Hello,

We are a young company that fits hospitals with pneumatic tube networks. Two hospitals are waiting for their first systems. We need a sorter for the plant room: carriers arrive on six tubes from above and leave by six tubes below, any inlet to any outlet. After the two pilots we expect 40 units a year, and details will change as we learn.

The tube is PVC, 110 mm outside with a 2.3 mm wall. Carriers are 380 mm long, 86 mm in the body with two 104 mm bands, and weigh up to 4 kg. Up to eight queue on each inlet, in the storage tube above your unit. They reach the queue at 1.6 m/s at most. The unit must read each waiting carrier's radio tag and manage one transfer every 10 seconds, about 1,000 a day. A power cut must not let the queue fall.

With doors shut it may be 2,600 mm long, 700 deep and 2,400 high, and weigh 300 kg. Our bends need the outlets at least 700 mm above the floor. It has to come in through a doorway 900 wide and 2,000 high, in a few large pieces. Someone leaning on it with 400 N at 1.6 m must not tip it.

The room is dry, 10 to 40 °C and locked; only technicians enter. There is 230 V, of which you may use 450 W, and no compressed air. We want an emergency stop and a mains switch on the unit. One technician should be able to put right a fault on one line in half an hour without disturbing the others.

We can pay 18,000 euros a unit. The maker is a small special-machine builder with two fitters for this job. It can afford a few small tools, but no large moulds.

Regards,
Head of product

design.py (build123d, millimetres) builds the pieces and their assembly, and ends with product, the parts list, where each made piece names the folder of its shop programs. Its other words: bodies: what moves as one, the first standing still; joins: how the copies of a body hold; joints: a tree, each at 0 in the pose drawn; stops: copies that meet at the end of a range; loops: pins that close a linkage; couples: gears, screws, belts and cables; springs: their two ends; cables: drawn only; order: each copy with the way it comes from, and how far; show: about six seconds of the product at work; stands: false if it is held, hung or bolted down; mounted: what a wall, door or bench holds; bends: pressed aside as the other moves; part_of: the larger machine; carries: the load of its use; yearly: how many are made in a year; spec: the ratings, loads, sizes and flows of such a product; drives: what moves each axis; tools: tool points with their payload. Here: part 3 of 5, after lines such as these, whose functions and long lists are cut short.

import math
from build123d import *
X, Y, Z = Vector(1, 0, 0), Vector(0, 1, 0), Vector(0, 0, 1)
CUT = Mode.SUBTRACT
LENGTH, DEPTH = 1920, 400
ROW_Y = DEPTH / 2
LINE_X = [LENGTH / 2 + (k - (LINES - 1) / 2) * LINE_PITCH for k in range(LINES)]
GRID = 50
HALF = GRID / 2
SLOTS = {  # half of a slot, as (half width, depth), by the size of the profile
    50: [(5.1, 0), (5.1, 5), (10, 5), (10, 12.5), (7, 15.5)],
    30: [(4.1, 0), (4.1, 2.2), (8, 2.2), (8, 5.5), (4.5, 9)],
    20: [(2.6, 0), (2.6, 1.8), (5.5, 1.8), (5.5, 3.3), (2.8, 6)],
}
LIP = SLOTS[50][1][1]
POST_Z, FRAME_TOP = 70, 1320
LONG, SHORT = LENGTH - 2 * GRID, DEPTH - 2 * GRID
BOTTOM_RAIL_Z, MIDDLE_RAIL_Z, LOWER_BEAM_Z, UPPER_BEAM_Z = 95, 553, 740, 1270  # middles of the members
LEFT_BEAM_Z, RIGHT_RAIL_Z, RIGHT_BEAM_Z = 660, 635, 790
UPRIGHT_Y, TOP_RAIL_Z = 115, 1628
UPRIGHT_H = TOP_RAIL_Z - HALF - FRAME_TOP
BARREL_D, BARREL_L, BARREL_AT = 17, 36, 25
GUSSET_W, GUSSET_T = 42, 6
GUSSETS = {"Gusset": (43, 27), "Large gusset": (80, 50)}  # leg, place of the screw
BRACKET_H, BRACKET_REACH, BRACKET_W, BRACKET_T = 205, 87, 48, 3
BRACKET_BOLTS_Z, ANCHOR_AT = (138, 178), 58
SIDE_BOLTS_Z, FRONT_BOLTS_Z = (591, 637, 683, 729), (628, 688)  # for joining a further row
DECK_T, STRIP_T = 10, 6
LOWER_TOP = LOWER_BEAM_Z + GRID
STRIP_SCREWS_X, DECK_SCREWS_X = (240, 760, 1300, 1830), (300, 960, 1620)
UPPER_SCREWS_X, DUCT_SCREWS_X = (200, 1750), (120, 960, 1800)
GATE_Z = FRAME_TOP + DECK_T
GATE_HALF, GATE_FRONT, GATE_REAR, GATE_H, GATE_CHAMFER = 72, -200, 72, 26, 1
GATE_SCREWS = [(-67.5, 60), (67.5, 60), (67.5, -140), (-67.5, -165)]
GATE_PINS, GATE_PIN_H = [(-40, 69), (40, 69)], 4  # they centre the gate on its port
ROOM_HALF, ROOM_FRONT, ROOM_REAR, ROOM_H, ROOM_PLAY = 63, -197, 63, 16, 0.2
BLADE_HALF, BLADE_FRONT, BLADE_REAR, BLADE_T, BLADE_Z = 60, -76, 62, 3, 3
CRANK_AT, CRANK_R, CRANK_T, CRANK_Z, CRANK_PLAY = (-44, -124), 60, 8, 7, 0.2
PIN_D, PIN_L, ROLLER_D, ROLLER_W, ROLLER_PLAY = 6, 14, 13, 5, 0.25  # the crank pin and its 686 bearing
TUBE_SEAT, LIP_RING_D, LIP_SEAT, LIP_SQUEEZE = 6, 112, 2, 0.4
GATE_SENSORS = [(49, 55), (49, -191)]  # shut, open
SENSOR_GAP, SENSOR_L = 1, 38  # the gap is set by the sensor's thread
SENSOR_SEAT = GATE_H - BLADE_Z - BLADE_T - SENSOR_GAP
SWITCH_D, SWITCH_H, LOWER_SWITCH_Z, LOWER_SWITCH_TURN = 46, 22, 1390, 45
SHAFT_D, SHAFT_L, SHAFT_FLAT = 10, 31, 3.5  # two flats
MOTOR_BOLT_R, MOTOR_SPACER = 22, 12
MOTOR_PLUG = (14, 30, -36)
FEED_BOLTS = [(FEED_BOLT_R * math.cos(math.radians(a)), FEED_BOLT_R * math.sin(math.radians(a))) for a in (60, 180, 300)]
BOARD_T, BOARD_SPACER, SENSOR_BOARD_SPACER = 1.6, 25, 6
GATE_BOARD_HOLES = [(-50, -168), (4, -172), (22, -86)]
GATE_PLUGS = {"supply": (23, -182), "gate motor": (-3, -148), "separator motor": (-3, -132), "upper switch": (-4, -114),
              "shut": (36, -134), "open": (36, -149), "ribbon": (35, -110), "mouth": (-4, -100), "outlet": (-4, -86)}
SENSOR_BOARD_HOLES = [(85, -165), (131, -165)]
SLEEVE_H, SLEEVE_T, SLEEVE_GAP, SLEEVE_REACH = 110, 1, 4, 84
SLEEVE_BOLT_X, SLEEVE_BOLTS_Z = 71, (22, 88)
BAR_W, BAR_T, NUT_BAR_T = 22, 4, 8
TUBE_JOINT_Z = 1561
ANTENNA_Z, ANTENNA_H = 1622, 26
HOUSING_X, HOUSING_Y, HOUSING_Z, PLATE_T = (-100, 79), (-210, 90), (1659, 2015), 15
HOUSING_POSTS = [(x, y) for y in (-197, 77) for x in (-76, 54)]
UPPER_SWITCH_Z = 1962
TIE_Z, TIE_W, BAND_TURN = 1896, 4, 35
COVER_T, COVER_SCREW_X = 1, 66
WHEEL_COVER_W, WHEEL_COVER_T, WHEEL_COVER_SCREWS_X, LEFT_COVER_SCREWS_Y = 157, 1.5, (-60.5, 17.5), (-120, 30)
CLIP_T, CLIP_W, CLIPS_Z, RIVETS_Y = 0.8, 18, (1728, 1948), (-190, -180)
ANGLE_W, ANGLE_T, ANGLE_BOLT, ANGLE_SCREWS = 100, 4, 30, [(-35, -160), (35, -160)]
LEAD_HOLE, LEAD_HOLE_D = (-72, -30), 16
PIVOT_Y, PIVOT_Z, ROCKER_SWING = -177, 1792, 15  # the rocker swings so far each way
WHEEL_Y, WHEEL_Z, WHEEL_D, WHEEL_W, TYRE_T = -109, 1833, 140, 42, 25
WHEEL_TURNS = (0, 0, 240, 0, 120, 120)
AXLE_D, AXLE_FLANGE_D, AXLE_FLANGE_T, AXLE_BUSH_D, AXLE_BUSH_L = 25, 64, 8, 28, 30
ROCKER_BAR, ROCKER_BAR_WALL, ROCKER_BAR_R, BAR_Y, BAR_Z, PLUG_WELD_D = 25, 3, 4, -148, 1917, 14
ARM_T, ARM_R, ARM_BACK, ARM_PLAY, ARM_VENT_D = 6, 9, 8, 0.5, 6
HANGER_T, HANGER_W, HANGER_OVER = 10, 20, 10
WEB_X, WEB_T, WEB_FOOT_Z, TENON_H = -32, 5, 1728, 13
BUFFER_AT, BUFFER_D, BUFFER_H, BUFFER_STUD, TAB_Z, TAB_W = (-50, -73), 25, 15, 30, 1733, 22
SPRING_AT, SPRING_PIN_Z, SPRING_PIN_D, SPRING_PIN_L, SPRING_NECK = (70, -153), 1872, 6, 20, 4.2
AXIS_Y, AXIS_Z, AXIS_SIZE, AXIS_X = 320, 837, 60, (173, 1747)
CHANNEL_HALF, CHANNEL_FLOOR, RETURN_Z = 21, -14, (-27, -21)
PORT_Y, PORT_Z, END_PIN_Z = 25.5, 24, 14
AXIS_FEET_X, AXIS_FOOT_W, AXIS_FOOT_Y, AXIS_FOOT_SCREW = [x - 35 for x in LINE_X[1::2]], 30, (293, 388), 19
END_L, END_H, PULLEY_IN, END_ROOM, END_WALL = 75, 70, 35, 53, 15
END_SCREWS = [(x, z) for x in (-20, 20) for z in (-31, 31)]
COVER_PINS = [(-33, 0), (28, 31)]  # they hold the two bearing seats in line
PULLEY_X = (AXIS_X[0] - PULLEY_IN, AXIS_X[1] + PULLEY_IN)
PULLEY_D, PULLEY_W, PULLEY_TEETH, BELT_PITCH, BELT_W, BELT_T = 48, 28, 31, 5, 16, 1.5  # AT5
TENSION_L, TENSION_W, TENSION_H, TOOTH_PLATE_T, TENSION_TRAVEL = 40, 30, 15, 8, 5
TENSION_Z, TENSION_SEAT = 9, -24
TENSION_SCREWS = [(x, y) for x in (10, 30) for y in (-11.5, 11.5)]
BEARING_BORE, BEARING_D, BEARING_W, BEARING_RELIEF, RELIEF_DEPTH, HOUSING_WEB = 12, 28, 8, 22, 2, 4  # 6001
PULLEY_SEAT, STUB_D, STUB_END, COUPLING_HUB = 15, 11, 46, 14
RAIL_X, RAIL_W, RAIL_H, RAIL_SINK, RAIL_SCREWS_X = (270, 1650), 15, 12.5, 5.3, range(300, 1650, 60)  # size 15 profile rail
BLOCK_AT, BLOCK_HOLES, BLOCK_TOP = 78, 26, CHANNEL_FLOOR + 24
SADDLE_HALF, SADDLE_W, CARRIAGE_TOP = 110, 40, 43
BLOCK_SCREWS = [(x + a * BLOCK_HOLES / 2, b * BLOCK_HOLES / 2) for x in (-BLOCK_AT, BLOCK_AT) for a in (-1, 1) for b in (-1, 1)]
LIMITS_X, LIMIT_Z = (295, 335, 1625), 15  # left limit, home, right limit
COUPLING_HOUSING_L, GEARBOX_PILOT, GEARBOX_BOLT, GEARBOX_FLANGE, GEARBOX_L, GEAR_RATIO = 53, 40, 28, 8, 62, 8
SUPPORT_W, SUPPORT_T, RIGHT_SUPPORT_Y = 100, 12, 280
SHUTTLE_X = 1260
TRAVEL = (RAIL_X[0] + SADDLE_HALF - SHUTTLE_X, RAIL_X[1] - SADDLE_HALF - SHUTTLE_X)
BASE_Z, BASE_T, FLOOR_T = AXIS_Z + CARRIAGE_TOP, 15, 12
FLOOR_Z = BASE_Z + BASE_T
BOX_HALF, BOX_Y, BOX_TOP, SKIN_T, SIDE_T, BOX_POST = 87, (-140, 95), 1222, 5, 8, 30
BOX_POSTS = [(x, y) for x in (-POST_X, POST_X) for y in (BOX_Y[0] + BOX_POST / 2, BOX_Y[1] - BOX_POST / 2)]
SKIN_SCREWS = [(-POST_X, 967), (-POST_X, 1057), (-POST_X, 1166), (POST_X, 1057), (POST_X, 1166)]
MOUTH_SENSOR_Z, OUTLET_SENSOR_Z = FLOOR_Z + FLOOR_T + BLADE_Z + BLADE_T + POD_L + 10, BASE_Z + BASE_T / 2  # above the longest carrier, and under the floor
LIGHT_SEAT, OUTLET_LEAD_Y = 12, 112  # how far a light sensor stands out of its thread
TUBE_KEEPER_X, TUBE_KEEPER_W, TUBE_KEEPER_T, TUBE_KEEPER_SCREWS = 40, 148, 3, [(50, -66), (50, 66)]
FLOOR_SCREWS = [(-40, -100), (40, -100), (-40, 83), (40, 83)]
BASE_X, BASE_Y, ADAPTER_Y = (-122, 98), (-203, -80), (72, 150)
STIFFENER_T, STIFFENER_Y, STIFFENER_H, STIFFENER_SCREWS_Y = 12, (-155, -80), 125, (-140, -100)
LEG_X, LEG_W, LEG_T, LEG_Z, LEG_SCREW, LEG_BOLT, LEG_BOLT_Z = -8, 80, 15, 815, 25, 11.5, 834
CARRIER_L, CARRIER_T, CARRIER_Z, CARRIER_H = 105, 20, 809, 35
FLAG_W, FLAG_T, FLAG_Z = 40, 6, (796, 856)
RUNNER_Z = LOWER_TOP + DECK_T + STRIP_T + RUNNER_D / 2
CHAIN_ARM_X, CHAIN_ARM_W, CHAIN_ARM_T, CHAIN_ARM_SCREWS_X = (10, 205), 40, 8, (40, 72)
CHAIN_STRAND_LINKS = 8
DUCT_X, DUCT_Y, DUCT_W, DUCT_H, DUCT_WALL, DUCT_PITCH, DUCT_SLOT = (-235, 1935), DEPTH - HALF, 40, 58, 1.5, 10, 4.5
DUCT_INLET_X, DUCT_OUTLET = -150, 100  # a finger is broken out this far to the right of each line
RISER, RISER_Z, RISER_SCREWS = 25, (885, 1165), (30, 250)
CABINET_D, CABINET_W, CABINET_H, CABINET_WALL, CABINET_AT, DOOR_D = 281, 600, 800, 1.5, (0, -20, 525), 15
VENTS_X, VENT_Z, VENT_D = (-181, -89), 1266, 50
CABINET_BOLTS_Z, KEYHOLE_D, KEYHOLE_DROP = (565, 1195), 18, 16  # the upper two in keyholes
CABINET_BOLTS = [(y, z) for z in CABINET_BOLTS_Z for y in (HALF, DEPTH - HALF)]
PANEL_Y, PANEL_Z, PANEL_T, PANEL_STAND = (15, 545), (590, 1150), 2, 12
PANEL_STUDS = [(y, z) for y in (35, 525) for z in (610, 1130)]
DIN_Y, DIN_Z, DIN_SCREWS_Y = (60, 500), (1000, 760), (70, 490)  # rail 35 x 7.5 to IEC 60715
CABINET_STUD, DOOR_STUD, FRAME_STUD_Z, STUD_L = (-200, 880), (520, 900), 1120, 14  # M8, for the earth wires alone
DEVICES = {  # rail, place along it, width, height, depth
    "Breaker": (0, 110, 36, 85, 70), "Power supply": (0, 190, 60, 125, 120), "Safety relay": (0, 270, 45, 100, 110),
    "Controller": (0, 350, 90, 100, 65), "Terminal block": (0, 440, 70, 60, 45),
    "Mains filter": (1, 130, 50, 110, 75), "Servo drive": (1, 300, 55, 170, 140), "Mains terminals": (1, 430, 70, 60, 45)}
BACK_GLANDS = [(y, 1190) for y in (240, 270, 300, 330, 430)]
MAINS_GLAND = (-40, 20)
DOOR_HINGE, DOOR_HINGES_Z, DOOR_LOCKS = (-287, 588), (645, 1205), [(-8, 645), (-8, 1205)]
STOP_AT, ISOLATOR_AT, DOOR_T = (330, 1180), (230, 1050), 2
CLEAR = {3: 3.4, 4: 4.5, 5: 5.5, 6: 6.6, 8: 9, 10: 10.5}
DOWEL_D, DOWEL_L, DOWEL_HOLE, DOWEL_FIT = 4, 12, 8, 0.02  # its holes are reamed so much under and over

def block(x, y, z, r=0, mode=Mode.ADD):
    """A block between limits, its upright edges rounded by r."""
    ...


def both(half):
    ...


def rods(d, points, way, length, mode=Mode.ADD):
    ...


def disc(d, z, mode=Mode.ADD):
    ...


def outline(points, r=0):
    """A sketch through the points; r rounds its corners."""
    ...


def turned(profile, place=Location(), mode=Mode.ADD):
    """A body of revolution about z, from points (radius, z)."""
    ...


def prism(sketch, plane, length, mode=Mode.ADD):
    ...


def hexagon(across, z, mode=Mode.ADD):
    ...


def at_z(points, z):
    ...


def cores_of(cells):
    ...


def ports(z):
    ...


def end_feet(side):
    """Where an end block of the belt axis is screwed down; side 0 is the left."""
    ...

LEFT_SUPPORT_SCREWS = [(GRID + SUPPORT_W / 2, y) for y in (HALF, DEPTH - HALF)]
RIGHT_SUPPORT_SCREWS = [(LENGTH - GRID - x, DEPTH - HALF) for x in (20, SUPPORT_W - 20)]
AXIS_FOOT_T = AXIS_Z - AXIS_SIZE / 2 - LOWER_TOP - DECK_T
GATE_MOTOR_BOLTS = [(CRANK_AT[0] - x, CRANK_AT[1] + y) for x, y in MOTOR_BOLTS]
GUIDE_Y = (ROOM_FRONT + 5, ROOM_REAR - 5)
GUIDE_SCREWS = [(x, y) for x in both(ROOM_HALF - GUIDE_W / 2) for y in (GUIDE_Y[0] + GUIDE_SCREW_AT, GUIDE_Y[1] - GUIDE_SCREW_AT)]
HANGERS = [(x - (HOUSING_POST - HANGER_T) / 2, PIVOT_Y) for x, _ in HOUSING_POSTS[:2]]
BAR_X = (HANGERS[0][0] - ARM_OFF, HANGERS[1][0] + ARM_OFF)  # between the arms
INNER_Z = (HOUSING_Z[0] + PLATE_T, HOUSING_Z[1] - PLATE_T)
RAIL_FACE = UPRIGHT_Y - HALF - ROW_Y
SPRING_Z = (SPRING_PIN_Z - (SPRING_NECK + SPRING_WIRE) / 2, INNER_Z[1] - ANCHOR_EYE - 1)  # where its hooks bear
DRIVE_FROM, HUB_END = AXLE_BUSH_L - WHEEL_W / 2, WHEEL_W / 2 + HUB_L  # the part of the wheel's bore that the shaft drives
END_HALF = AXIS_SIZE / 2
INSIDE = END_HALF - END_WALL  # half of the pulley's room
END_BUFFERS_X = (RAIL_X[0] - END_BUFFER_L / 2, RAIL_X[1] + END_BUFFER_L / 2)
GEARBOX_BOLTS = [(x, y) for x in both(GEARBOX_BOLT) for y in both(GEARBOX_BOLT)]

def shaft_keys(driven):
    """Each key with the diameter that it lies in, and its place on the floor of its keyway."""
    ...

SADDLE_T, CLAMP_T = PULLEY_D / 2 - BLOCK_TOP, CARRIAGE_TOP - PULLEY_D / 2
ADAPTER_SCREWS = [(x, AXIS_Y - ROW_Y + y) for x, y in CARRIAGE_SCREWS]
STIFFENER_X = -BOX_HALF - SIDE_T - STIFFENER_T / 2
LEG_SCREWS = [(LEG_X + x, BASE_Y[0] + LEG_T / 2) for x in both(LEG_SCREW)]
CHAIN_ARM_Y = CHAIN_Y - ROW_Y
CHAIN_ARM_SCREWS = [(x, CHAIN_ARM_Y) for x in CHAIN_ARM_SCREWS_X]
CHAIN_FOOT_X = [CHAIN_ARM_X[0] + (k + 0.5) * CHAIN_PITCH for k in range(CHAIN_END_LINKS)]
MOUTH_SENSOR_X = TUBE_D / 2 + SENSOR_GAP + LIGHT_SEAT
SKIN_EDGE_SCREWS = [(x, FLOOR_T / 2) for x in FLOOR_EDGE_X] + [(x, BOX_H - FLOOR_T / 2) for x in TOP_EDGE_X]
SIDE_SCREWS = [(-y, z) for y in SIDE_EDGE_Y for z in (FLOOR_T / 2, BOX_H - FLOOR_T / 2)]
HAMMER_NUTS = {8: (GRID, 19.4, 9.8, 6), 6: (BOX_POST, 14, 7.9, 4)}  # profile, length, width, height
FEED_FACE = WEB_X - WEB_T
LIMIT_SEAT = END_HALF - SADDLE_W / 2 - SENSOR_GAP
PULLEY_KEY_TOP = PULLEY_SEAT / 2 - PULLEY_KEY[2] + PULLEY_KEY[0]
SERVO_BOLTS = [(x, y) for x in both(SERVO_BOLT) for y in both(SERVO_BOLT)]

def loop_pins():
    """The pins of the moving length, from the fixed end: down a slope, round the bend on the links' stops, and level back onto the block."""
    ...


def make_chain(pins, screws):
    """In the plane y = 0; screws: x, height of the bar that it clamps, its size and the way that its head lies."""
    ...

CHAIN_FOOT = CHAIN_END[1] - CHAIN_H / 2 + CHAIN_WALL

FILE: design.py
def make_chain_loop():
    return make_chain(loop_pins()[CHAIN_STRAND_LINKS:], [(SHUTTLE_X + x, CHAIN_FOOT, 6, Z) for x in CHAIN_FOOT_X])


def make_duct(length, wide, high, screws, outlets=(), inlet=None):
    """A slotted wiring duct along x; beads along its rim hold the lid."""
    w, t = wide / 2, DUCT_WALL
    right = [(w, 0), (w, high - 2), (w + 0.6, high - 2), (w + 0.6, high - 1), (w, high), (w - t, high), (w - t, t)]
    count = int((length - 30) / DUCT_PITCH)
    with BuildSketch() as slots:
        with Locations((length / 2, high / 2 - 1)):
            with GridLocations(DUCT_PITCH, 0, count, 1):
                Rectangle(DUCT_SLOT, high - 14)
        if outlets:
            with Locations(*[(x, high / 2 - 1) for x in outlets]):
                Rectangle(DUCT_PITCH + 6, high - 14)
    with BuildPart() as duct:
        prism(outline(right + [(-y, z) for y, z in reversed(right)]), Plane.YZ, length)
        prism(slots.sketch, Plane.XZ.offset(-wide), 2 * wide, CUT)
        rods(CLEAR[8], [(x, 0, 0) for x in screws], Z, t, CUT)
        if inlet:
            rods(32, [(inlet, 0, 0)], Z, t, CUT)
    return duct.part


def make_duct_lid(length, wide):
    w = wide / 2
    right = [(w + 0.6, 0), (w + 0.6, -2), (w + 0.1, -2), (w + 0.1, -3), (w + 0.8, -7), (w + 1.8, -7), (w + 1.8, 1), (w + 1, 2)]
    with BuildPart() as lid:
        prism(outline(right + [(-y, z) for y, z in reversed(right)]), Plane.YZ, length)
    return lid.part


def make_duct_cap():
    """Two tongues reach into the duct; their barbs catch in its last slots."""
    w, catch = DUCT_W / 2 - DUCT_WALL, DUCT_SLOT / 2 - 2 * DUCT_PITCH
    with BuildPart() as cap:
        block((0, 3), both(DUCT_W / 2 + 2), (0, DUCT_H + 2))
        for s in (-1, 1):
            block((catch - 4, 0), sorted((s * w, s * (w - 1.2))), (DUCT_WALL, DUCT_H))
            prism(outline([(catch, s * w), (catch, s * (w + 0.5)), (catch - 4, s * w)]), Plane.XY.offset(10), DUCT_H - 22)
    return cap.part


DUCT_L, RISER_L = DUCT_X[1] - DUCT_X[0], RISER_Z[1] - RISER_Z[0]


def make_main_duct():
    along = lambda places: [x - DUCT_X[0] for x in places]
    return make_duct(DUCT_L, DUCT_W, DUCT_H, along(DUCT_SCREWS_X), along(x + DUCT_OUTLET for x in LINE_X), DUCT_INLET_X - DUCT_X[0])


CABINET = Vector(CABINET_AT)
CABINET_STUD_AT = Vector(CABINET_STUD[0], CABINET.Y + CABINET_W - CABINET_WALL, CABINET_STUD[1])
DOOR_STUD_AT = Vector(DOOR_T - CABINET_D - DOOR_D, *DOOR_STUD)


def in_cabinet(points):
    return [Vector(p) - CABINET for p in points]


def make_cabinet():
    """Its origin is the lower front corner of its back; the door side is -x."""
    t, face = CABINET_WALL, -CABINET_D
    with BuildPart() as cabinet:
        block((face, 0), (0, CABINET_W), (0, CABINET_H))
        fillet(cabinet.edges().filter_by(Axis.X), 3)
        block((face + t, -t), (t, CABINET_W - t), (t, CABINET_H - t), mode=CUT)
        block((face, face + t), (24, CABINET_W - 24), (24, CABINET_H - 24), mode=CUT)
        block((-60, -15), (15, CABINET_W - 15), (-6, 0))  # gland plate
        for z in DOOR_HINGES_Z:
            hinge = Vector(*DOOR_HINGE, z) - CABINET
            block((face, face + 14), (CABINET_W - 1, hinge.Y + 9), (hinge.Z - 20, hinge.Z))  # the door meets it at 180 degrees
            rods(14, [hinge], -Z, 20)
            rods(6, [hinge], -Z, 20, CUT)
        locks = in_cabinet([(face + t, y, z) for y, z in DOOR_LOCKS])
        rods(14, locks, X, 8)
        rods(6, [p - X * t for p in locks], X, 8 + t, CUT)
        rods(VENT_D - 4, in_cabinet([(x, CABINET.Y, VENT_Z) for x in VENTS_X]), Y, t, CUT)
        bolts = in_cabinet([(0, y, z) for y, z in CABINET_BOLTS])
        rods(CLEAR[8], bolts, -X, t, CUT)
        for p in bolts[2:]:
            block((-t, 0), (p.Y - CLEAR[8] / 2, p.Y + CLEAR[8] / 2), (p.Z - KEYHOLE_DROP, p.Z), mode=CUT)
            rods(KEYHOLE_D, [p - Z * KEYHOLE_DROP], -X, t, CUT)
        studs = in_cabinet([(-t, y, z) for y, z in PANEL_STUDS])
        rods(16, studs, -X, PANEL_STAND)
        rods(8, studs, -X, PANEL_STAND + STUD_L)
        rods(8, [CABINET_STUD_AT - CABINET], -Y, STUD_L)
        rods(16.3, in_cabinet([(0, y, z) for y, z in BACK_GLANDS]), -X, t, CUT)
        rods(16, in_cabinet([(*MAINS_GLAND, CABINET.Z + t)]), -Z, 6 + t, CUT)
        rods(34, in_cabinet([(DUCT_INLET_X, DUCT_Y, CABINET.Z + CABINET_H)]), -Z, t, CUT)
    return cabinet.part


def make_door():
    face, t = -CABINET_D, DOOR_T
    outer = face - DOOR_D
    with BuildPart() as door:
        block((outer, face - 2), (2, CABINET_W - 1), (2, CABINET_H - 2))
        fillet(door.edges().filter_by(Axis.X), 3)
        block((outer + t, face), (2 + t, CABINET_W - 1 - t), (2 + t, CABINET_H - 2 - t), mode=CUT)
        block((outer + t, face), (10, CABINET_W - 10), (10, CABINET_H - 10))
        block((outer + t, face), (20, CABINET_W - 20), (20, CABINET_H - 20), mode=CUT)
        for z in DOOR_HINGES_Z:
            hinge = Vector(*DOOR_HINGE, z) - CABINET
            block((hinge.X - 5, hinge.X + 3), (CABINET_W - 2, hinge.Y), (hinge.Z, hinge.Z + 20))
            rods(12, [hinge], Z, 20)
            rods(6.1, [hinge], Z, 20, CUT)
        rods(8, [DOOR_STUD_AT - CABINET], X, STUD_L)
        rods(CLEAR[6], in_cabinet([(outer, y, z) for y, z in DOOR_LOCKS]), X, DOOR_D, CUT)
        rods(22, in_cabinet([(outer, *STOP_AT), (outer, *ISOLATOR_AT)]), X, t, CUT)
    return door.part


def make_hinge_pin():
    with BuildPart() as pin:
        turned([(0, -40), (3.02, -40), (3.02, 0), (5, 0), (5, 2), (0, 3)])
    return pin.part


def make_vent():
    r = VENT_D / 2
    holes = [(x * 5 + y % 2 * 2.5, y * 6) for x in range(-5, 5) for y in range(-3, 4) if math.hypot(x * 5 + y % 2 * 2.5, y * 6) < r - 5]
    with BuildPart() as vent:
        turned([(0, 0), (r - 3.5, 0), (r - 3.5, -6), (r - 1.96, -6), (r - 1.96, 0), (r, 0), (r - 1, 1.5), (0, 1.5)])
        rods(3, at_z(holes, 0), Z, 2, CUT)
    return vent.part


def make_gland():
    with BuildPart() as gland:
        turned([(4.5, -8), (8, -8), (8, 0), (9, 0), (9, 13), (7, 17), (4.5, 17)])
        hexagon(20, (0, 4))
        disc(9, (0, 4), CUT)
    return gland.part


def make_grommet():
    high = GATE_Z - CABINET.Z - CABINET_H
    with BuildPart() as grommet:
        turned([(15, -4), (17, -4), (17, 0), (20, 0), (20, high), (15, high)])
    return grommet.part


def make_lead_grommet():
    r = LEAD_HOLE_D / 2 + 0.04
    with BuildPart() as grommet:
        turned([(6.5, 0), (r, 0), (r, PLATE_T), (r + 2, PLATE_T), (r + 2, PLATE_T + 1.5), (6.5, PLATE_T + 1.5)])
    return grommet.part


def make_ring_nut(m, high):
    with BuildPart() as nut:
        hexagon(m + 5, (0, high))
        disc(m, (0, high), CUT)
    return nut.part


def make_din_rail():
    right = [(13.5, 0), (13.5, 6.5), (17.5, 6.5), (17.5, 7.5), (12.5, 7.5), (12.5, 1)]
    with BuildPart() as rail:
        prism(outline(right + [(-y, z) for y, z in reversed(right)]), Plane.YZ, DIN_Y[1] - DIN_Y[0])
        rods(CLEAR[4], [(y - DIN_Y[0], 0, 0) for y in DIN_SCREWS_Y], Z, 1, CUT)
    return rail.part


def make_device(name):
    """It clips to the rail; a row of terminals runs along the top and bottom of its face."""
    _, _, wide, high, deep = DEVICES[name]
    with BuildPart() as device:
        block(both(wide / 2), both(high / 2), (4, deep - 15))
        block(both(wide / 2), both(high / 2 - 14), (deep - 15, deep))
        block(both(wide), both(17.5), (6.5, 7.5), mode=CUT)
        block(both(wide), both(15), (4, 6.5), mode=CUT)
        rods(4, [(x, y, deep - 15) for x in range(6 - wide // 2, wide // 2 - 3, 8) for y in both(high / 2 - 7)], -Z, 3, CUT)
    return device.part


def make_stop_button():
    with BuildPart() as button:
        turned([(0, -45), (11, -45), (11, 0), (15, 0), (15, 10), (9, 10), (9, 16), (20, 16), (20, 22), (12, 28), (0, 29)])
    return button.part


def make_isolator():
    with BuildPart() as isolator:
        disc(22, (-55, 0))
        block(both(32), both(32), (0, 6), 4)
        disc(46, (6, 14))
        block(both(5), both(23), (14, 30), 3)
    return isolator.part


# ======================================================================= Where each copy sits, and the order of assembly

PLACES, BODIES = {}, {"frame": []}
JOINS, JOINTS, LOOPS, SPRINGS, COUPLES, STOPS, PRESSED, DRIVES, CABLES = [], [], [], [], [], [], [], [], []


def xyz(v):
    return [round(c, 3) + 0.0 for c in Vector(v)]


def facing(point, z, x=None):
    return Plane(point, x_dir=x, z_dir=z).location


class Bench:
    """A group of pieces that is built aside, with coordinates of its own."""

    def __init__(self, name, place=Location(), body="frame"):
        self.name, self.place, self.body, self.steps = name, place, body, []

    def point(self, p):
        return (self.place * Pos(p)).position

    def way(self, v):
        return xyz(self.point(v) - self.place.position)

    def aside(self, name, place=Location(), body=None):
        return Bench(name, self.place * place, body or self.body)

    def new(self, piece, place, body=None):
        PLACES.setdefault(piece, []).append(self.place * place)
        copy = f"{piece}-{len(PLACES[piece])}"
        BODIES.setdefault(body or self.body, []).append(copy)
        return copy

    def step(self, copies, way, travel, **more):
        self.steps.append({"put": copies, **({} if "path" in more else {"from": self.way(way), "travel": travel}), **more})

    def put(self, piece, places, way=Z, travel=60, body=None, joins=None, **more):
        """One copy, or a list of them; joins: the copy that they are joined to, and how."""
        copies = [self.new(piece, p, body) for p in (places if isinstance(places, list) else [places])]
        self.step(copies, way, travel, **more)
        JOINS.extend([copy, *joins] for copy in copies if joins)
        return copies if isinstance(places, list) else copies[0]

    def fit(self, group, way=Z, travel=60, **more):
        self.steps.append({"group": group.name, "steps": group.steps})
        self.step(["@" + group.name], way, travel, **more)

    def moves(self, *ways):
        return [self.way(way) for way in ways]

    def screw(self, kind, m, length, points, head, body=None, path=()):
        """path: the moves from its place outward, where the way isn't straight."""
        return self.put(f"{kind} M{m}x{length}", [facing(p, head) for p in points], head, length + 5, body, **({"path": self.moves(*path)} if path else {}))

    def nuts(self, points, face, slot, m=8):
        """Hammer nuts under these points of a profile's face; slot is the way that the slot runs."""
        lip = SLOTS[HAMMER_NUTS[m][0]][1][1]
        for p in points:
            self.put(f"Hammer nut M{m}", facing(Vector(p) - face * lip, face, slot.cross(face)), face, 15,
                     turn={"at": xyz(self.point(p)), "axis": self.way(face), "angle": 90})

    def bolt(self, kind, length, points, face, grip, m=8, path=()):
        """Screws through a piece of that thickness into the hammer nuts under the points."""
        return self.screw(kind, m, length, [Vector(p) + face * grip for p in points], face, path=path)

    def joint(self, name, kind, on, at, axis, limits=None, **more):
        JOINTS.append({"name": name, "type": kind, "on": on, "moves": name, "at": xyz(self.point(at)), "axis": self.way(axis),
                       **({"range": list(limits)} if limits else {}), **more})

    def via(self, *points, body=None):
        return [(body or self.body, self.point(p)) for p in points]


def cable(d, colour, path):
    points = [p for _, p in path]
    legs = [(b - a).normalized() for a, b in zip(points, points[1:])]
    spans = [(b - a).length for a, b in zip(points, points[1:])]
    ways = [legs[0], *((a * sb + b * sa).normalized() for a, b, sa, sb in zip(legs, legs[1:], spans, spans[1:])), legs[-1]]
    CABLES.append({"d": d, "finish": colour + " plastic", "through": [[body, xyz(p), xyz(w)] for (body, p), w in zip(path, ways)]})


CAP, BUTTON, SUNK, HEX, GRUB = "Cap screw", "Button screw", "Countersunk screw", "Hexagon bolt", "Set screw"
GREY, BLUE, BLACK, EARTH, GREEN = "#8d9096", "#3f6fb5", "#1c1c1e", "#3a3d38", "#7fae2e"
BLACK_PLASTIC = "black plastic"
POSTS_X, POSTS_Y = (HALF, LENGTH - HALF), (HALF, DEPTH - HALF)
unit = Bench("unit")


def member(piece, place, length, cells, z):
    """A frame member with its central screws started, ready to slide down the posts' slots."""
    bench = unit.aside(f"{piece.lower()} {len(PLACES.get(piece, [])) + 1}", Pos(0, 0, z) * place)
    bench.put(piece, Location())
    if piece != "End rail":
        bench.put("Barrel nut", [facing((x, HALF, c), Y, X) for x in (BARREL_AT, length - BARREL_AT) for c in cores_of(cells)], Y, 45)
    for x, way in ((-LIP, -X), (length + LIP, X)):
        bench.screw(BUTTON, 10, 40, [(x, 0, c) for c in cores_of(cells)], way)
    return bench


def long_members(piece, cells, z):
    for place in (Pos(GRID, HALF), Pos(LENGTH - GRID, DEPTH - HALF) * Rot(Z=180)):
        unit.fit(member(piece, place, LONG, cells, z), Z, FRAME_TOP - z + 100)


def end_member(piece, cells, x, z, upright=False, turn=90):
    bench = member(piece, Pos(x, ROW_Y) * Rot(Z=turn) * Pos(-SHORT / 2, 0), SHORT, cells, z)
    if upright:
        stand = bench.aside(f"upright {x:g}", Pos(UPRIGHT_Y - GRID, 0, GRID) * Rot(Y=-90))
        stand.put("Upright", Location())
        stand.screw(BUTTON, 10, 40, [(-LIP, 0, 0)], -X)
        stand.screw(BUTTON, 10, 40, [(UPRIGHT_H + LIP, 0, 0)], X)
        bench.fit(stand, -X, 130)
    unit.fit(bench, Z, FRAME_TOP - z + 100)


def gusset(corner, along, up, name="Gusset"):
    leg, hole = GUSSETS[name]
    spots = [(Vector(corner) + along * hole, up, along), (Vector(corner) + up * hole, along, up)]
    for p, face, slot in spots:
        unit.nuts([p], face, slot)
    unit.put(name, facing(corner, up, along), (along + up).normalized(), 50)
    aside = Y * math.copysign(1, corner[1] - ROW_Y) if along.X else X
    for p, face, _ in spots:
        unit.bolt(CAP, 20, [p], face, GUSSET_T, path=(face * (leg + 20), aside * 200))


def build_lower_frame():
    corners = [(x, y) for x in POSTS_X for y in POSTS_Y]
    unit.put("Post", [Pos(x, y, POST_Z) for x, y in corners], Z, 100)
    for x in POSTS_X:
        end_member("End rail", 1, x, BOTTOM_RAIL_Z)
    long_members("Long rail", 1, BOTTOM_RAIL_Z)
    for k, corner in enumerate(corners, 1):  # only now, for their stems cover the bottom rails' key holes
        foot = unit.aside(f"foot {k}", Pos(corner))
        foot.step([foot.new("Foot", Location()), foot.new("Foot stem", Location())], Z, 100)
        foot.put("Lock nut M12", Pos(0, 0, POST_Z - 6), Z, 45)
        unit.fit(foot, -Z, 45)
    long_members("Long rail", 1, MIDDLE_RAIL_Z)
    end_member("End beam", 2, POSTS_X[0], LEFT_BEAM_Z)
    end_member("End rail", 1, POSTS_X[1], RIGHT_RAIL_Z)
    long_members("Long beam", 2, LOWER_BEAM_Z)
    end_member("End beam", 2, POSTS_X[1], RIGHT_BEAM_Z, turn=-90)
    for y in POSTS_Y:
        for x, inward in ((GRID, X), (LENGTH - GRID, -X)):
            gusset((x, y, BOTTOM_RAIL_Z + HALF), inward, Z)
            gusset((x, y, MIDDLE_RAIL_Z - HALF), inward, -Z)
        for x, out, turn in ((0, -X, 180), (LENGTH, X, 0)):
            spots, place = [(x, y, z) for z in BRACKET_BOLTS_Z], Pos(x, y) * Rot(Z=turn)
            unit.nuts(spots, out, Z)
            unit.put("Floor bracket", place * Pos(0, BRACKET_W - HALF), out, 100)
            unit.bolt(CAP, 16, spots, out, BRACKET_T)
            unit.put("Floor anchor", place * Pos(ANCHOR_AT, 0, BRACKET_T), Z, 20)
    for kind, face, spots in ((HEX, X, [(LENGTH, y, z) for y in POSTS_Y for z in SIDE_BOLTS_Z]), (BUTTON, -Y, [(x, 0, z) for x in POSTS_X for z in FRONT_BOLTS_Z])):
        unit.nuts(spots, face, Z)
        unit.put("Washer M8", [facing(p, face) for p in spots], face, 10)
        unit.bolt(kind, 16, spots, face, 1.6)


AXIS_FEET = [(x, DEPTH - HALF, LOWER_TOP) for x in AXIS_FEET_X]


def build_lower_deck():
    front, rear = [(x, HALF, LOWER_TOP) for x in STRIP_SCREWS_X], [(x, DEPTH - HALF, LOWER_TOP) for x in DECK_SCREWS_X]
    unit.nuts(front + rear + AXIS_FEET, Z, X)
    deck = unit.put("Lower deck", Pos(0, 0, LOWER_TOP))
    unit.put("Runner strip", Pos(0, 0, LOWER_TOP + DECK_T))
    unit.bolt(SUNK, 30, front, Z, DECK_T + STRIP_T)
    unit.bolt(SUNK, 25, rear, Z, DECK_T)
    unit.put("Funnel", [Pos(p) for p in ports(LOWER_TOP + DECK_T)], joins=(deck, "glue"))


def dowels(bench, points, out, holder, proud=DOWEL_L / 2):
    """Pressed into the holder at these points of its face."""
    bench.put("Dowel 4x12", [facing(Vector(p) + out * (proud - DOWEL_L), out) for p in points], out, 15, joins=(holder, "press"))


def fit_axis_drive(end, pulley, shaft):
    """Gearbox and servo go on from outside, and come off without the bearings being disturbed."""
    gear, reducer = Pos(0, 0, INSIDE + COUPLING_HOUSING_L), end.aside("gearbox")
    parts = [reducer.new("Gearbox", gear), reducer.new("Planet carrier", gear, pulley), reducer.new("Sun pinion", gear, "servo rotor")]
    reducer.step(parts, Z, 40)
    coupling = reducer.put("Coupling", Pos(0, 0, STUB_END - COUPLING_HUB), -Z, 30, pulley, (shaft, "clamp"))
    end.fit(reducer, Z, 60)
    for x, y in GEARBOX_BOLTS:
        end.screw(HEX, 5, 16, [(x, y, gear.position.Z + GEARBOX_FLANGE)], Z, path=(Z * 18, Y * y))
    flange = gear * Pos(0, 0, GEARBOX_L)
    servo = [end.new("Servo stator", flange), end.new("Servo rotor", flange, "servo rotor"), end.new("Servo lid", flange)]
    end.step(servo, Z, 40)
    for x, y in SERVO_BOLTS:
        end.screw(CAP, 5, 20, [(x, y, flange.position.Z + 8)], Z, path=(Z * 25, Y * y))
    JOINS.extend([[coupling, parts[1], "clamp"], [parts[2], servo[1], "clamp"]])
    end.joint("servo rotor", "hinge", "frame", (0, 0, 0), -Z)
    COUPLES.append({"follows": "servo rotor", "drive": pulley, "ratio": GEAR_RATIO, "between": [parts[2], parts[1]], "unit": True})
    # 0.64 N m x 8 x 0.9 on a pitch radius of 24.7 mm; 3000 rpm. Keys carry the peak of 13.6 N m from gearbox to pulley.
    DRIVES.append({"joint": "travel", "by": servo[:2], "rated": 185, "peak": 550, "speed": 970})


def build_axis_end(axis, side):
    name = ("drive pulley", "idler pulley")[side]
    end = axis.aside(name + " end", facing((PULLEY_X[side], 0, 0), -Y, X * (1 - 2 * side)))
    case = end.put("End block", Location())
    dowels(end, at_z(COVER_PINS, INSIDE), Z, case)
    dowels(end, [(PULLEY_IN, y, -PORT_Y) for y in both(END_PIN_Z)], X, case)
    wheel, keys = end.aside(name, body=name), [floor.location for *_, floor in shaft_keys(not side)]
    shaft = wheel.put(("Drive shaft", "Idler shaft")[side], Location())
    wheel.put("Key 5x20", keys[0], Y, 15)
    pulley = wheel.put("Pulley", Location(), -Z, 45)
    wheel.screw(GRUB, 5, 12, [(0, PULLEY_KEY_TOP + 12, 0)], Y)
    for z, way in ((-INSIDE - BEARING_W, -Z), (INSIDE, Z)):  # the outer rings slide into their seats
        rings = [wheel.new("Bearing inner ring", Pos(0, 0, z)), wheel.new("Bearing outer ring", Pos(0, 0, z), "frame")]
        wheel.step(rings, way, 40)
        JOINS.append([rings[0], shaft, "press"])
    if not side:
        wheel.put("Key 4x12", keys[1], Y, 15)
    end.fit(wheel, Z, 50)
    end.joint(name, "hinge", "frame", (0, 0, 0), -Z)
    cover = end.put(("Coupling housing", "Idler cover")[side], Pos(0, 0, INSIDE))
    end.screw(CAP, 4, 55, at_z(END_SCREWS, -END_HALF), -Z)
    if side:
        end.put("Idler cap", Pos(0, 0, INSIDE + END_WALL), joins=(cover, "press"))
    else:
        fit_axis_drive(end, name, shaft)
    out = X * (2 * side - 1)
    axis.fit(end, out, 60)
    axis.screw(CAP, 5, 90, [(AXIS_X[side] + out.X * END_L, y, z) for y in both(PORT_Y) for z in both(PORT_Z)], out)
    axis.put(("Left support", "Right support")[side], Pos(0, -AXIS_Y, LOWER_TOP - AXIS_Z), -Z, 30)
    axis.screw(CAP, 6, 25, [(x, y - AXIS_Y, LOWER_TOP - AXIS_Z) for x, y in end_feet(side)], -Z)
    return pulley


def build_axis():
    axis = unit.aside("belt axis", Pos(0, AXIS_Y, AXIS_Z))
    axis.put("Axis profile", Pos(AXIS_X[0], 0, 0))
    axis.put("Axis foot", [Pos(x, -AXIS_Y, -END_HALF - AXIS_FOOT_T) for x in AXIS_FEET_X], -Z, 20)
    axis.screw(SUNK, 4, 16, [(x, y, -END_HALF - AXIS_FOOT_T) for x in AXIS_FEET_X for y in both(AXIS_FOOT_SCREW)], -Z)
    axis.step([axis.new("Guide rail", Pos(RAIL_X[0], 0, CHANNEL_FLOOR)),
               *(axis.new("Guide block", Pos(SHUTTLE_X + x, 0, CHANNEL_FLOOR), "travel") for x in both(BLOCK_AT))], Z, 60)
    for covered in (False, True):  # the blocks are pushed along to reach the screws under them
        axis.screw(CAP, 4, 14, [(x, 0, CHANNEL_FLOOR + RAIL_H - RAIL_SINK) for x in RAIL_SCREWS_X if covered == (abs(x - SHUTTLE_X) < SADDLE_HALF + 15)], Z)
    axis.steps[-1]["aside"] = {f"Guide block-{k}": [-300, 0, 0] for k in (1, 2)}
    buffers = axis.put("End buffer", [Pos(x, 0, CHANNEL_FLOOR) for x in END_BUFFERS_X])
    axis.screw(CAP, 4, 30, [(x, 0, CHANNEL_FLOOR + 24) for x in END_BUFFERS_X], Z)
    saddle = axis.put("Saddle", Pos(SHUTTLE_X, 0, BLOCK_TOP), body="travel")
    axis.screw(CAP, 4, 16, [(SHUTTLE_X + x, y, BLOCK_TOP + SADDLE_T - 4.5) for x, y in BLOCK_SCREWS], Z, "travel")
    axis.put("Limit sensor", [facing((x, END_HALF - LIMIT_SEAT, LIMIT_Z), Y) for x in LIMITS_X], Y, 20)
    unit.joint("travel", "slide", "frame", (SHUTTLE_X, AXIS_Y, AXIS_Z), X, TRAVEL)
    STOPS.extend({"joint": "travel", "at": at, "between": [saddle, buffer]} for at, buffer in zip(TRAVEL, buffers))
    pulleys = [build_axis_end(axis, side) for side in (0, 1)]
    grip = Pos(SHUTTLE_X, 0, PULLEY_D / 2)
    axis.put("Tooth plate", grip, body="travel")
    belt = axis.put("Belt", Pos(sum(PULLEY_X) / 2, 0, 0), in_place="threaded")
    axis.put("Tension block", grip, body="travel")
    axis.screw(CAP, 3, 20, [(grip * Pos(p)).position for p in at_z(TENSION_SCREWS, TENSION_H)], Z, "travel")
    axis.put("Belt clamp", grip, body="travel")
    axis.screw(CAP, 5, 35, [(grip * Pos(TENSION_SEAT, 0, TENSION_Z)).position], -X, "travel", (-X * 40, Z * 40))
    COUPLES.insert(0, {"follows": "drive pulley", "drive": "travel", "ratio": 360 / (PULLEY_TEETH * BELT_PITCH), "between": [pulleys[0], saddle], "belt": belt})
    COUPLES.append({"follows": "idler pulley", "drive": "drive pulley", "between": pulleys[::-1], "belt": belt})
    spots = at_z(LEFT_SUPPORT_SCREWS + RIGHT_SUPPORT_SCREWS, LOWER_TOP)
    unit.nuts(spots, Z, X)
    unit.fit(axis, Z, 120)
    unit.bolt(SUNK, 25, spots, Z, SUPPORT_T)
    unit.bolt(SUNK, 30, AXIS_FEET, Z, DECK_T + AXIS_FOOT_T)


GATE_BOARD_Z = GATE_H + BOARD_SPACER
GATE_MOTOR = facing((*CRANK_AT, GATE_H + MOTOR_SPACER), -Z, -X)


def plug(name, *then):
    """From a plug of the gate board straight up, then on through the points."""
    x, y = GATE_PLUGS[name]
    return [(x, y, GATE_BOARD_Z + BOARD_T), (x, y, GATE_BOARD_Z + 14), *then]


def build_gate(host, name, place, seat_copy, tube, tube_turn, switch_z):
    """Finished on the bench, upside down, and set on the deck or the shuttle's floor as one unit; gives the gate's own coordinates."""
    crank, gate = name + " crank", host.aside(name, place)
    gate.joint(crank, "hinge", host.body, (*CRANK_AT, CRANK_Z), -Z, (0, 180))
    gate.joint(name, "slide", host.body, (0, 0, BLADE_Z), -Y, (0, 2 * CRANK_R))
    pin = Vector(CRANK_AT[0], CRANK_AT[1] + CRANK_R, CRANK_Z + CRANK_T - PIN_L)
    LOOPS.append({"type": "slot", "between": [name, crank], "at": xyz(gate.point(pin)), "axis": gate.way(Z), "along": gate.way(X)})
    body = gate.put("Gate body", Location())
    pipe = gate.put(tube, Pos(0, 0, GATE_H - TUBE_SEAT) * Rot(Z=tube_turn), joins=(body, "glue"))
    look = Rot(Z=tube_turn)
    gate.put("Tube switch", Pos(0, 0, switch_z) * look, (look * Pos(-Y)).position, 30, joins=(pipe, "glue"))
    ring = gate.put("Lip ring", Pos(0, 0, BLADE_Z + BLADE_T), -Z, 30, joins=(body, "glue"))
    gate.put("Motor spacer", [Pos(p) for p in at_z(GATE_MOTOR_BOLTS, GATE_H)], Z, 20)
    motor = [gate.new("Gearmotor", GATE_MOTOR), gate.new("Gearmotor shaft", GATE_MOTOR, crank)]
    gate.step(motor, Z, 50)
    # 0.127 N m x 100 x 0.4 at 2.3 A and 3000 rpm; the peak is at the bridge's limit of 5.5 A. The worm holds without power.
    # The feed wheel bears the queue, so one carrier at most stands on a blade: it asks 2.4 N m, and 3.4 with a rubber end.
    DRIVES.append({"joint": crank, "by": motor, "rated": 5, "peak": 12, "speed": 180})
    gate.screw(SUNK, 5, 30, at_z(GATE_MOTOR_BOLTS, ROOM_H), -Z)
    arm = gate.aside(crank, body=crank)
    lever = arm.put("Crank", Pos(*CRANK_AT, CRANK_Z))
    dowel = arm.put("Dowel 6x14", Pos(pin), -Z, 20, joins=(lever, "press"))
    arm.put("Crank roller", Pos(pin.X, pin.Y, CRANK_Z - ROLLER_W - 0.5), -Z, 15, joins=(dowel, "press"))
    arm.screw(GRUB, 4, 6, [(CRANK_AT[0], CRANK_AT[1] - SHAFT_FLAT - 6, CRANK_Z + CRANK_T / 2)], -Y)
    gate.fit(arm, -Z, 30)
    slide = gate.aside(name + " slide")
    PRESSED.append([ring, slide.put("Blade", Pos(0, 0, BLADE_Z), body=name)])
    slide.put("Blade guide", Pos(-ROOM_HALF, GUIDE_Y[1]), -X, 20)
    slide.put("Blade guide", Pos(ROOM_HALF, GUIDE_Y[0]) * Rot(Z=180), X, 20)
    gate.fit(slide, -Z, 30)
    gate.screw(SUNK, 3, 16, at_z(GUIDE_SCREWS, GATE_H), Z)
    gate.put("Sensor", [Pos(p) for p in at_z(GATE_SENSORS, GATE_H - SENSOR_SEAT)], Z, 30)
    dowels(host, [(place * Pos(p)).position for p in GATE_PINS], Z, seat_copy, GATE_PIN_H)
    host.fit(gate, Z, 60)
    top = gate.aside(name + " board")
    top.screw(CAP, 4, 35, at_z(GATE_SCREWS, GATE_H), Z)
    top.put("Board spacer", [Pos(p) for p in at_z(GATE_BOARD_HOLES, GATE_H)], Z, 40)
    top.put("Gate board", Pos(0, 0, GATE_BOARD_Z), Z, 50)
    top.screw(CAP, 3, 35, at_z(GATE_BOARD_HOLES, GATE_BOARD_Z + BOARD_T), Z, path=(Z * 70, -Y * 250))
    host.steps += top.steps
    socket, tail = (GATE_MOTOR * Pos(MOTOR_PLUG) * Pos(0, -4, -5)).position, GATE_H - SENSOR_SEAT + SENSOR_L
    cable(3.5, BLUE, gate.via(*plug("gate motor", (-14, -158, 79), (-42, -164, 80), (-60, -140, 84), (-58, -112, 94)), socket + Z * 9, socket))
    (x0, y0), (x1, y1) = GATE_SENSORS
    cable(3, BLUE, gate.via(*plug("shut", (50, -122, 78), (76, -90, 66), (86, -40, 48), (78, 24, 58), (60, 50, 68)), (x0, y0, tail + 10), (x0, y0, tail)))
    cable(3, BLUE, gate.via(*plug("open", (41, -162, 79), (47, -184, 73)), (x1, y1, tail + 10), (x1, y1, tail)))
    return gate

def build_shuttle():
    car = unit.aside("shuttle", Pos(SHUTTLE_X, ROW_Y), "travel")
    floor_top, box_under = FLOOR_Z + FLOOR_T, BOX_TOP - FLOOR_T
    car.put("Base plate", Pos(0, 0, BASE_Z))
    car.put("Stiffener", Pos(STIFFENER_X, 0, FLOOR_Z))
    car.screw(CAP, 6, 30, [(STIFFENER_X, y, BASE_Z) for y in STIFFENER_SCREWS_Y], -Z)
    leg = car.aside("roller leg", Pos(LEG_X, BASE_Y[0]))
    leg.put("Roller leg", Pos(0, 0, LEG_Z))
    leg.put("Roller carrier", Pos(0, LEG_T, CARRIER_Z), Y)
    leg.put("Keeper", Pos(0, 0, FLAG_Z[0]), -Y)
    leg.put("Washer M6", [facing((x, -FLAG_T, LEG_BOLT_Z), -Y) for x in both(LEG_BOLT)], -Y, 10)
    leg.screw(CAP, 6, 35, [(x, -FLAG_T - 1.6, LEG_BOLT_Z) for x in both(LEG_BOLT)], -Y)
    for out in (-X, X):
        leg.screw(BUTTON, 6, 10, [out * CARRIER_L / 2 + Vector(0, LEG_T + CARRIER_T / 2, LEG_BOLT_Z)], out)
    stud = facing((0, LEG_T + CARRIER_T, RUNNER_Z), Y)
    runner = leg.new("Runner", stud, "runner")
    leg.step([leg.new("Runner stud", stud), runner], Y, 30)
    leg.joint("runner", "hinge", "travel", stud.position, Y)
    COUPLES.append({"follows": "runner", "drive": "travel", "between": [runner, "Runner strip-1"], "friction": True})
    car.fit(leg, -Z, 30)
    car.screw(CAP, 5, 20, at_z(LEG_SCREWS, FLOOR_Z - 5.5), Z)
    floor = car.put("Shuttle floor", Pos(0, 0, FLOOR_Z))
    car.put("Adapter plate", Pos(0, 0, BASE_Z), -Z, 30)
    car.screw(SUNK, 6, 25, at_z(FLOOR_SCREWS, floor_top), Z)
    outlet = Vector(0, ADAPTER_Y[0] - LIGHT_SEAT, OUTLET_SENSOR_Z)
    car.put("Light sensor", facing(outlet, Y, X), -Y, 45)
    gate = build_gate(car, "shuttle gate", Pos(0, 0, floor_top) * Rot(Z=90), floor, "Shuttle tube", 180, GATE_H - TUBE_SEAT + 150)
    cage = car.aside("shuttle cage")
    cage.put("Shuttle top", Pos(0, 0, box_under))
    for piece, spots in (("Long box post", BOX_POSTS[:2]), ("Short box post", BOX_POSTS[2:])):
        cage.put(piece, [Pos(x, y, box_under) * Rot(Y=90) for x, y in spots], -Z, 30)
    cage.screw(SUNK, 6, 25, at_z(BOX_POSTS, BOX_TOP), Z)
    skins = (("Front plate", BOX_Y[0], -Y), ("Rear plate", BOX_Y[1], Y))
    for piece, y, out in skins:
        spots = [(x, y, z) for x, z in SKIN_SCREWS]
        cage.nuts(spots, out, Z, 6)
        cage.put(piece, facing((0, y, FLOOR_Z), out, X * -out.Y), out, 30)
        cage.bolt(SUNK, 12, spots, out, SKIN_T, 6)
    car.fit(cage, Z, 430)
    for _, y, out in skins:
        car.screw(SUNK, 4, 16, [(x, y + out.Y * SKIN_T, FLOOR_Z + z) for x, z in SKIN_EDGE_SCREWS], out)
    car.steps[1:3], later = [], car.steps[1:3]
    car.put("Side plate", facing((-BOX_HALF, 0, FLOOR_Z), -X, -Y), -X, 60)
    car.screw(SUNK, 4, 20, [(-BOX_HALF - SIDE_T, -x, FLOOR_Z + z) for x, z in SIDE_SCREWS], -X)
    car.steps += later
    keeper, mouth = car.aside("tube keeper"), Vector(MOUTH_SENSOR_X - LIGHT_SEAT, 0, MOUTH_SENSOR_Z)
    keeper.put("Tube keeper", Pos(0, 0, BOX_TOP))
    keeper.put("Light sensor", facing(mouth, X, Y), -X, 45)
    car.fit(keeper, X, 60)
    car.screw(BUTTON, 4, 12, at_z(TUBE_KEEPER_SCREWS, BOX_TOP + TUBE_KEEPER_T), Z)
    car.put("Chain arm", Pos(0, CHAIN_ARM_Y, FLOOR_Z), Y, 100)
    car.screw(BUTTON, 6, 20, at_z(CHAIN_ARM_SCREWS, FLOOR_Z + CHAIN_ARM_T), Z)
    unit.fit(car, Z, 550)
    unit.screw(CAP, 5, 45, [car.point(p) for p in at_z(ADAPTER_SCREWS, FLOOR_Z)], Z, "travel")
    lead = GATE_H - TUBE_SEAT + 150
    cable(3, GREY, gate.via(*plug("upper switch", (6, -100, 82), (50, -60, 100), (66, 0, 130), (55, 50, lead - 8)), (34, 65, lead), (SWITCH_D / 2, 65, lead)))
    tail = mouth + X * SENSOR_L
    cable(3, BLACK, car.via(tail, tail + X * 4, (108, -14, 1296), (98, -36, 1262), (80, -42, 1230), (76, -45, 1200), (52, -88, 1130), (50, -88, 1050), (84, -30, 1005))
          + gate.via(*plug("mouth")[::-1]))
    tail = outlet + Y * SENSOR_L
    cable(3, BLACK, car.via(tail, tail + Y * 4, (0, OUTLET_LEAD_Y, FLOOR_Z + 3), (12, 108, 922), (70, 108, 935), (100, 80, 975), (92, 20, 995)) + gate.via(*plug("outlet")[::-1]))
    return gate


EARTH_STUD_X, EARTHED_ON_RAIL = 72, (3, 4, 5, 6)


def build_upper_frame():
    long_members("Long beam", 2, UPPER_BEAM_Z)
    for x in POSTS_X:
        end_member("End beam", 2, x, UPPER_BEAM_Z, upright=True)
    gusset((HALF, UPRIGHT_Y + HALF, FRAME_TOP), Y, Z, "Large gusset")
    for y, z in CABINET_BOLTS:  # their spring balls keep them in the upright slots until the cabinet comes
        unit.put("Slot nut", facing((LIP, y, z), -X, Y), Z, FRAME_TOP - z + 20)
    front = [(x, HALF, FRAME_TOP) for x in UPPER_SCREWS_X]
    unit.nuts(front + [(x, DEPTH - HALF, FRAME_TOP) for x in DUCT_SCREWS_X], Z, X)
    unit.put("Upper deck", Pos(0, 0, FRAME_TOP), Z, 350)
    unit.bolt(SUNK, 25, front, Z, DECK_T)
    rail = unit.put("Top rail", Pos(0, UPRIGHT_Y, TOP_RAIL_Z), X, LENGTH + 20)
    for n in (2, 1):
        x = LINE_X[n - 1] + EARTH_STUD_X
        unit.put("Slot nut", facing((x, UPRIGHT_Y - HALF + LIP, TOP_RAIL_Z), -Y, Z), -X, x + 20, joins=(rail, "clamp"))
    for x, out in ((0, -X), (LENGTH, X)):
        unit.put("End cap", facing((x, UPRIGHT_Y, TOP_RAIL_Z), out, Y), out, 20, joins=(rail, "press"))
        gusset((x - out.X * GRID, UPRIGHT_Y, TOP_RAIL_Z - HALF), -out, -Z)


def build_sleeve(host, name, z, tubes, earthed=False):
    sleeve = host.aside(name, Pos(0, 0, z))
    band, flange = sleeve.put("Sleeve", Location()), SLEEVE_GAP / 2 + SLEEVE_T
    sleeve.put("Sleeve bar", facing((SLEEVE_BOLT_X, -flange, 0), -Y, X), -Y, 20)
    sleeve.put("Sleeve nut bar", facing((SLEEVE_BOLT_X, flange + NUT_BAR_T, 0), -Y, X), Y, 20)
    for z, length in zip(SLEEVE_BOLTS_Z, (30 if earthed else 20, 20)):
        sleeve.screw(HEX, 8, length, [(SLEEVE_BOLT_X, -flange - BAR_T, z)], -Y)
    if earthed:
        stud = Vector(SLEEVE_BOLT_X, flange + NUT_BAR_T, SLEEVE_BOLTS_Z[0])
        sleeve.put("Earth lug", facing(stud, Y, -X), Y, 20)
        sleeve.put("Nut M8", facing(stud + Y * 0.8, Y, X), Y, 20)
    JOINS.extend([band, tube, "clamp"] for tube in tubes)
    return sleeve


WHEEL = facing((0, WHEEL_Y, WHEEL_Z), X, -Y)
FEED_MOTOR = WHEEL * Pos(0, 0, FEED_FACE)


def build_rocker(line, n):
    """With its two hangers; gives it, its bar and its buffer."""
    name, feed = f"rocker {n}", f"separator {n}"
    rocker, pivot, turn = line.aside(name, body=name), Vector(0, PIVOT_Y, PIVOT_Z), Rot(Z=WHEEL_TURNS[n - 1])
    rocker.joint(name, "hinge", "frame", pivot, -X, both(ROCKER_SWING), holds_by="load")
    rocker.joint(feed, "hinge", name, WHEEL.position, -X)
    # TIG welded in a jig; the arms are reamed in line afterwards
    bar = rocker.put("Rocker bar", Pos(BAR_X[0], BAR_Y + ROCKER_BAR / 2, BAR_Z + ROCKER_BAR / 2))
    rocker.put("Motor bracket", facing((WEB_X, WHEEL_Y, WHEEL_Z), -X, -Y), Y, 90, joins=(bar, "weld"))
    arms = rocker.put("Rocker arm", [facing(pivot + X * x, X, Y) for x in (BAR_X[0] - ARM_T, BAR_X[1])], -Z, 30, joins=(bar, "weld"))
    for arm, x, inward in zip(arms, BAR_X, (X, -X)):
        rocker.put("Bush", facing(pivot + X * x - inward * ARM_T, inward), inward, 15, joins=(arm, "press"))
    rocker.put("Spring pin", facing((BAR_X[1], SPRING_AT[1], SPRING_PIN_Z), X), X, 15, joins=(arms[1], "press"))
    shoe = rocker.aside(feed + " wheel", WHEEL, feed)
    wheel = shoe.put("Wheel", turn)
    shoe.put("Tyre", turn, joins=(wheel, "glue"))
    shoe.put("Wheel bush", Pos(0, 0, -WHEEL_W / 2), -Z, 40, joins=(wheel, "press"))
    shoe.put("Wheel axle", Pos(0, 0, WEB_X), -Z, 45, name)
    rocker.fit(shoe, Y, 130)
    motor = [rocker.new("Feed motor", FEED_MOTOR), rocker.new("Feed motor shaft", FEED_MOTOR * turn, feed)]
    rocker.step(motor, -X, 130)
    # 0.19 N m x 336 x 0.36 at 3.3 A and 3000 rpm; the peak is at the bridge's limit of 5.5 A. The worm holds the queue without power.
    DRIVES.append({"joint": feed, "by": motor, "rated": 23, "peak": 38, "speed": 53})
    rocker.put("Countersunk screw M5x20", [WHEEL * Pos(p) for p in at_z(FEED_BOLTS, WEB_X + AXLE_FLANGE_T)], X, 130)
    rocker.put("Large washer M5", WHEEL * Pos(0, 0, HUB_END), X, 40, feed)
    rocker.screw(BUTTON, 5, 12, [WHEEL.position + X * (HUB_END + 1.5)], X, feed)
    stop = rocker.aside(name + " stop", Pos(BUFFER_AT))
    lever, swing = BUFFER_AT[1] + BUFFER_D / 2 - PIVOT_Y, math.radians(ROCKER_SWING)
    buffer = stop.put("Buffer", Pos(0, 0, PIVOT_Z - (PIVOT_Z - INNER_Z[0] - lever * math.sin(swing)) / math.cos(swing)))
    stop.put("Nut M6", Pos(0, 0, TAB_Z - 5.2) * Rot(Z=90), Z, 30)
    rocker.fit(stop, -Z, 30)
    rocker.put("Nut M6", Pos(*BUFFER_AT, TAB_Z + WEB_T) * Rot(Z=90), Z, 15)
    for (x, y), inward, side in zip(HANGERS, (X, -X), ("left", "right")):
        post = rocker.aside(f"{side} hanger {n}", Pos(x, y, PIVOT_Z), "frame")
        hanger = post.put("Hanger", Location())
        post.put("Dowel 8x18", facing(inward * HANGER_T / 2, -inward), -inward, 20, joins=(hanger, "press"))
        rocker.fit(post, path=rocker.moves(inward * 10, -Y * 60))
    return rocker, bar, buffer


def build_separator(line, n):
    box = line.aside(f"separator housing {n}")
    bottom = box.put("Bottom plate", Pos(0, 0, HOUSING_Z[0]))
    tube = box.put("Separator tube", Pos(0, 0, TUBE_JOINT_Z), -Z, 430, joins=(bottom, "glue"))
    box.put("Antenna", Pos(0, 0, ANTENNA_Z), -Z, 100, joins=(tube, "clamp"))
    box.put("Lead grommet", Pos(*LEAD_HOLE, HOUSING_Z[0]), Z, 30, joins=(bottom, "press"))
    box.put("Tube switch", Pos(0, 0, UPPER_SWITCH_Z), -Y, 30, joins=(tube, "glue"))
    box.put("Band clamp", Pos(0, 0, INNER_Z[1] - 12) * Rot(Z=BAND_TURN), Z, 100, joins=(tube, "clamp"))
    rocker, bar, buffer = build_rocker(line, n)
    box.fit(rocker, -Y, 240)
    box.screw(SUNK, 6, 30, at_z(HANGERS, HOUSING_Z[0]), -Z)
    posts = box.put("Housing post", [Pos(x, y, INNER_Z[0]) * Rot(Y=-90) for x, y in HOUSING_POSTS], Z, 340)
    box.screw(SUNK, 5, 30, at_z(HOUSING_POSTS, HOUSING_Z[0]), -Z)
    STOPS.extend({"joint": rocker.name, "at": at, "between": pair} for at, pair in zip(both(ROCKER_SWING), ([bar, posts[0]], [buffer, bottom])))
    box.put("Mounting angle", Pos(0, RAIL_FACE, TOP_RAIL_Z), -Z, 30)
    box.screw(BUTTON, 6, 16, at_z(ANGLE_SCREWS, HOUSING_Z[0] - ANGLE_T), -Z)
    box.put("Cable tie", Pos(*HOUSING_POSTS[0], TIE_Z), Z, 120, joins=(posts[0], "clamp"))
    lid = box.aside(f"separator top {n}")
    lid.put("Top plate", Pos(0, 0, INNER_Z[1]), joins=(tube, "glue"))
    lid.put("Spring anchor", Pos(*SPRING_AT, INNER_Z[1]), -Z, 20)
    spring = lid.put("Rocker spring", Pos(*SPRING_AT, SPRING_Z[0]) * Rot(Z=90), -Z, 20)
    SPRINGS.append({"copy": spring, **{end: [body, xyz(box.point((*SPRING_AT, z)))] for end, body, z in zip(("from", "to"), (rocker.name, "frame"), SPRING_Z)}})
    box.fit(lid, Z, 200)
    box.screw(SUNK, 5, 30, at_z(HOUSING_POSTS, HOUSING_Z[1]), Z)
    left, (front, rear) = HOUSING_X[0], HOUSING_Y
    covers = [("Left cover", (left, rear), -X, -Y, [(left, y) for y in LEFT_COVER_SCREWS_Y]),
              ("Wheel cover", (left, front), -Y, X, [(x, front) for x in WHEEL_COVER_SCREWS_X]),
              ("Wheel cover", (left + WHEEL_COVER_W, rear), Y, -X, [(x, rear) for x in WHEEL_COVER_SCREWS_X])]
    for piece, corner, out, along, spots in covers:
        box.put(piece, facing((*corner, HOUSING_Z[0]), out, along), out, 30)
        box.screw(BUTTON, 4, 12, [Vector(*p, z) + out * WHEEL_COVER_T for p in spots for z in (HOUSING_Z[0] + PLATE_T / 2, HOUSING_Z[1] - PLATE_T / 2)], out)
    box.fit(build_sleeve(line, f"upper sleeve {n}", HOUSING_Z[1], [tube]), Z, 70)
    return box, tube, posts[1]


def fit_side_cover(line, n, post):
    cover = line.aside(f"side cover {n}", Pos(HOUSING_X[1], 0))
    cover.put("Side cover", Pos(0, 0, HOUSING_Z[0]))
    cover.put("Cover clip", [Pos(COVER_T, 0, z) for z in CLIPS_Z], -Y, 60, joins=(post, "snap"))
    cover.put("Rivet", [facing((COVER_T + CLIP_T, y, z), X) for y in RIVETS_Y for z in CLIPS_Z], X, 10)
    line.fit(cover, X, 40)
    line.screw(BUTTON, 4, 12, [(COVER_SCREW_X, HOUSING_Y[1] + COVER_T, z) for z in (HOUSING_Z[0] + PLATE_T / 2, HOUSING_Z[1] - PLATE_T / 2)], Y)


def build_line(n):
    line = unit.aside(f"line {n}", Pos(LINE_X[n - 1], ROW_Y))
    gate = build_gate(line, f"gate {n}", Pos(0, 0, GATE_Z), "Upper deck-1", "Waiting tube", LOWER_SWITCH_TURN, LOWER_SWITCH_Z - GATE_Z)
    line.put("Sensor board spacer", [Pos(p) for p in at_z(SENSOR_BOARD_HOLES, GATE_Z)], Z, 20)
    line.put("Sensor board", Pos(0, 0, GATE_Z + SENSOR_BOARD_SPACER), Z, 40)
    line.screw(CAP, 3, 16, at_z(SENSOR_BOARD_HOLES, GATE_Z + SENSOR_BOARD_SPACER + BOARD_T), Z)
    box, tube, post = build_separator(line, n)
    line.fit(build_sleeve(line, f"lower sleeve {n}", TUBE_JOINT_Z - SLEEVE_H / 2, [f"Waiting tube-{n}", tube], earthed=True), Z, 170)
    spots, stud = [(x, RAIL_FACE, TOP_RAIL_Z) for x in both(ANGLE_BOLT)], Vector(EARTH_STUD_X, RAIL_FACE, TOP_RAIL_Z)
    line.nuts(spots, -Y, X)
    line.fit(box, Z, 120)
    line.bolt(CAP, 16, spots, -Y, ANGLE_T)
    fit_side_cover(line, n, post)
    lugs = []
    if n in EARTHED_ON_RAIL:
        line.nuts([stud], -Y, X)
        lugs = [facing(stud - Y * 0.8 * k, -Y, X) * Rot(Z=turn) for k, turn in enumerate(both(18))]
        for lug in lugs:
            line.put("Earth lug", lug, -Y, 20)
        line.put("Washer M8", facing(stud - Y * 1.6, -Y), -Y, 10)
        line.bolt(CAP, 16, [stud], -Y, 3.2)
    unit.steps += line.steps
    wire_line(n, line, gate, lugs)


# ---- Wiring

PANEL_X = -CABINET_WALL - PANEL_STAND - PANEL_T
SAG_Z = (1593, 1522, 1460)  # where each line's grey leads hang at these heights
LEAD_SAGS = [[(-68, -26), (-66, 4), (-64, -24)], [(-84, -32), (-90, -48), (-79, -84)], [(-84, -32), (-79, -48), (-44, -84)],
             [(-83, -32), (-81, -48), (-67, -84)], [(-72, -32), (-64, -48), (-42, -84)], [(-100, -32), (-130, -48), (-95, -84)]]
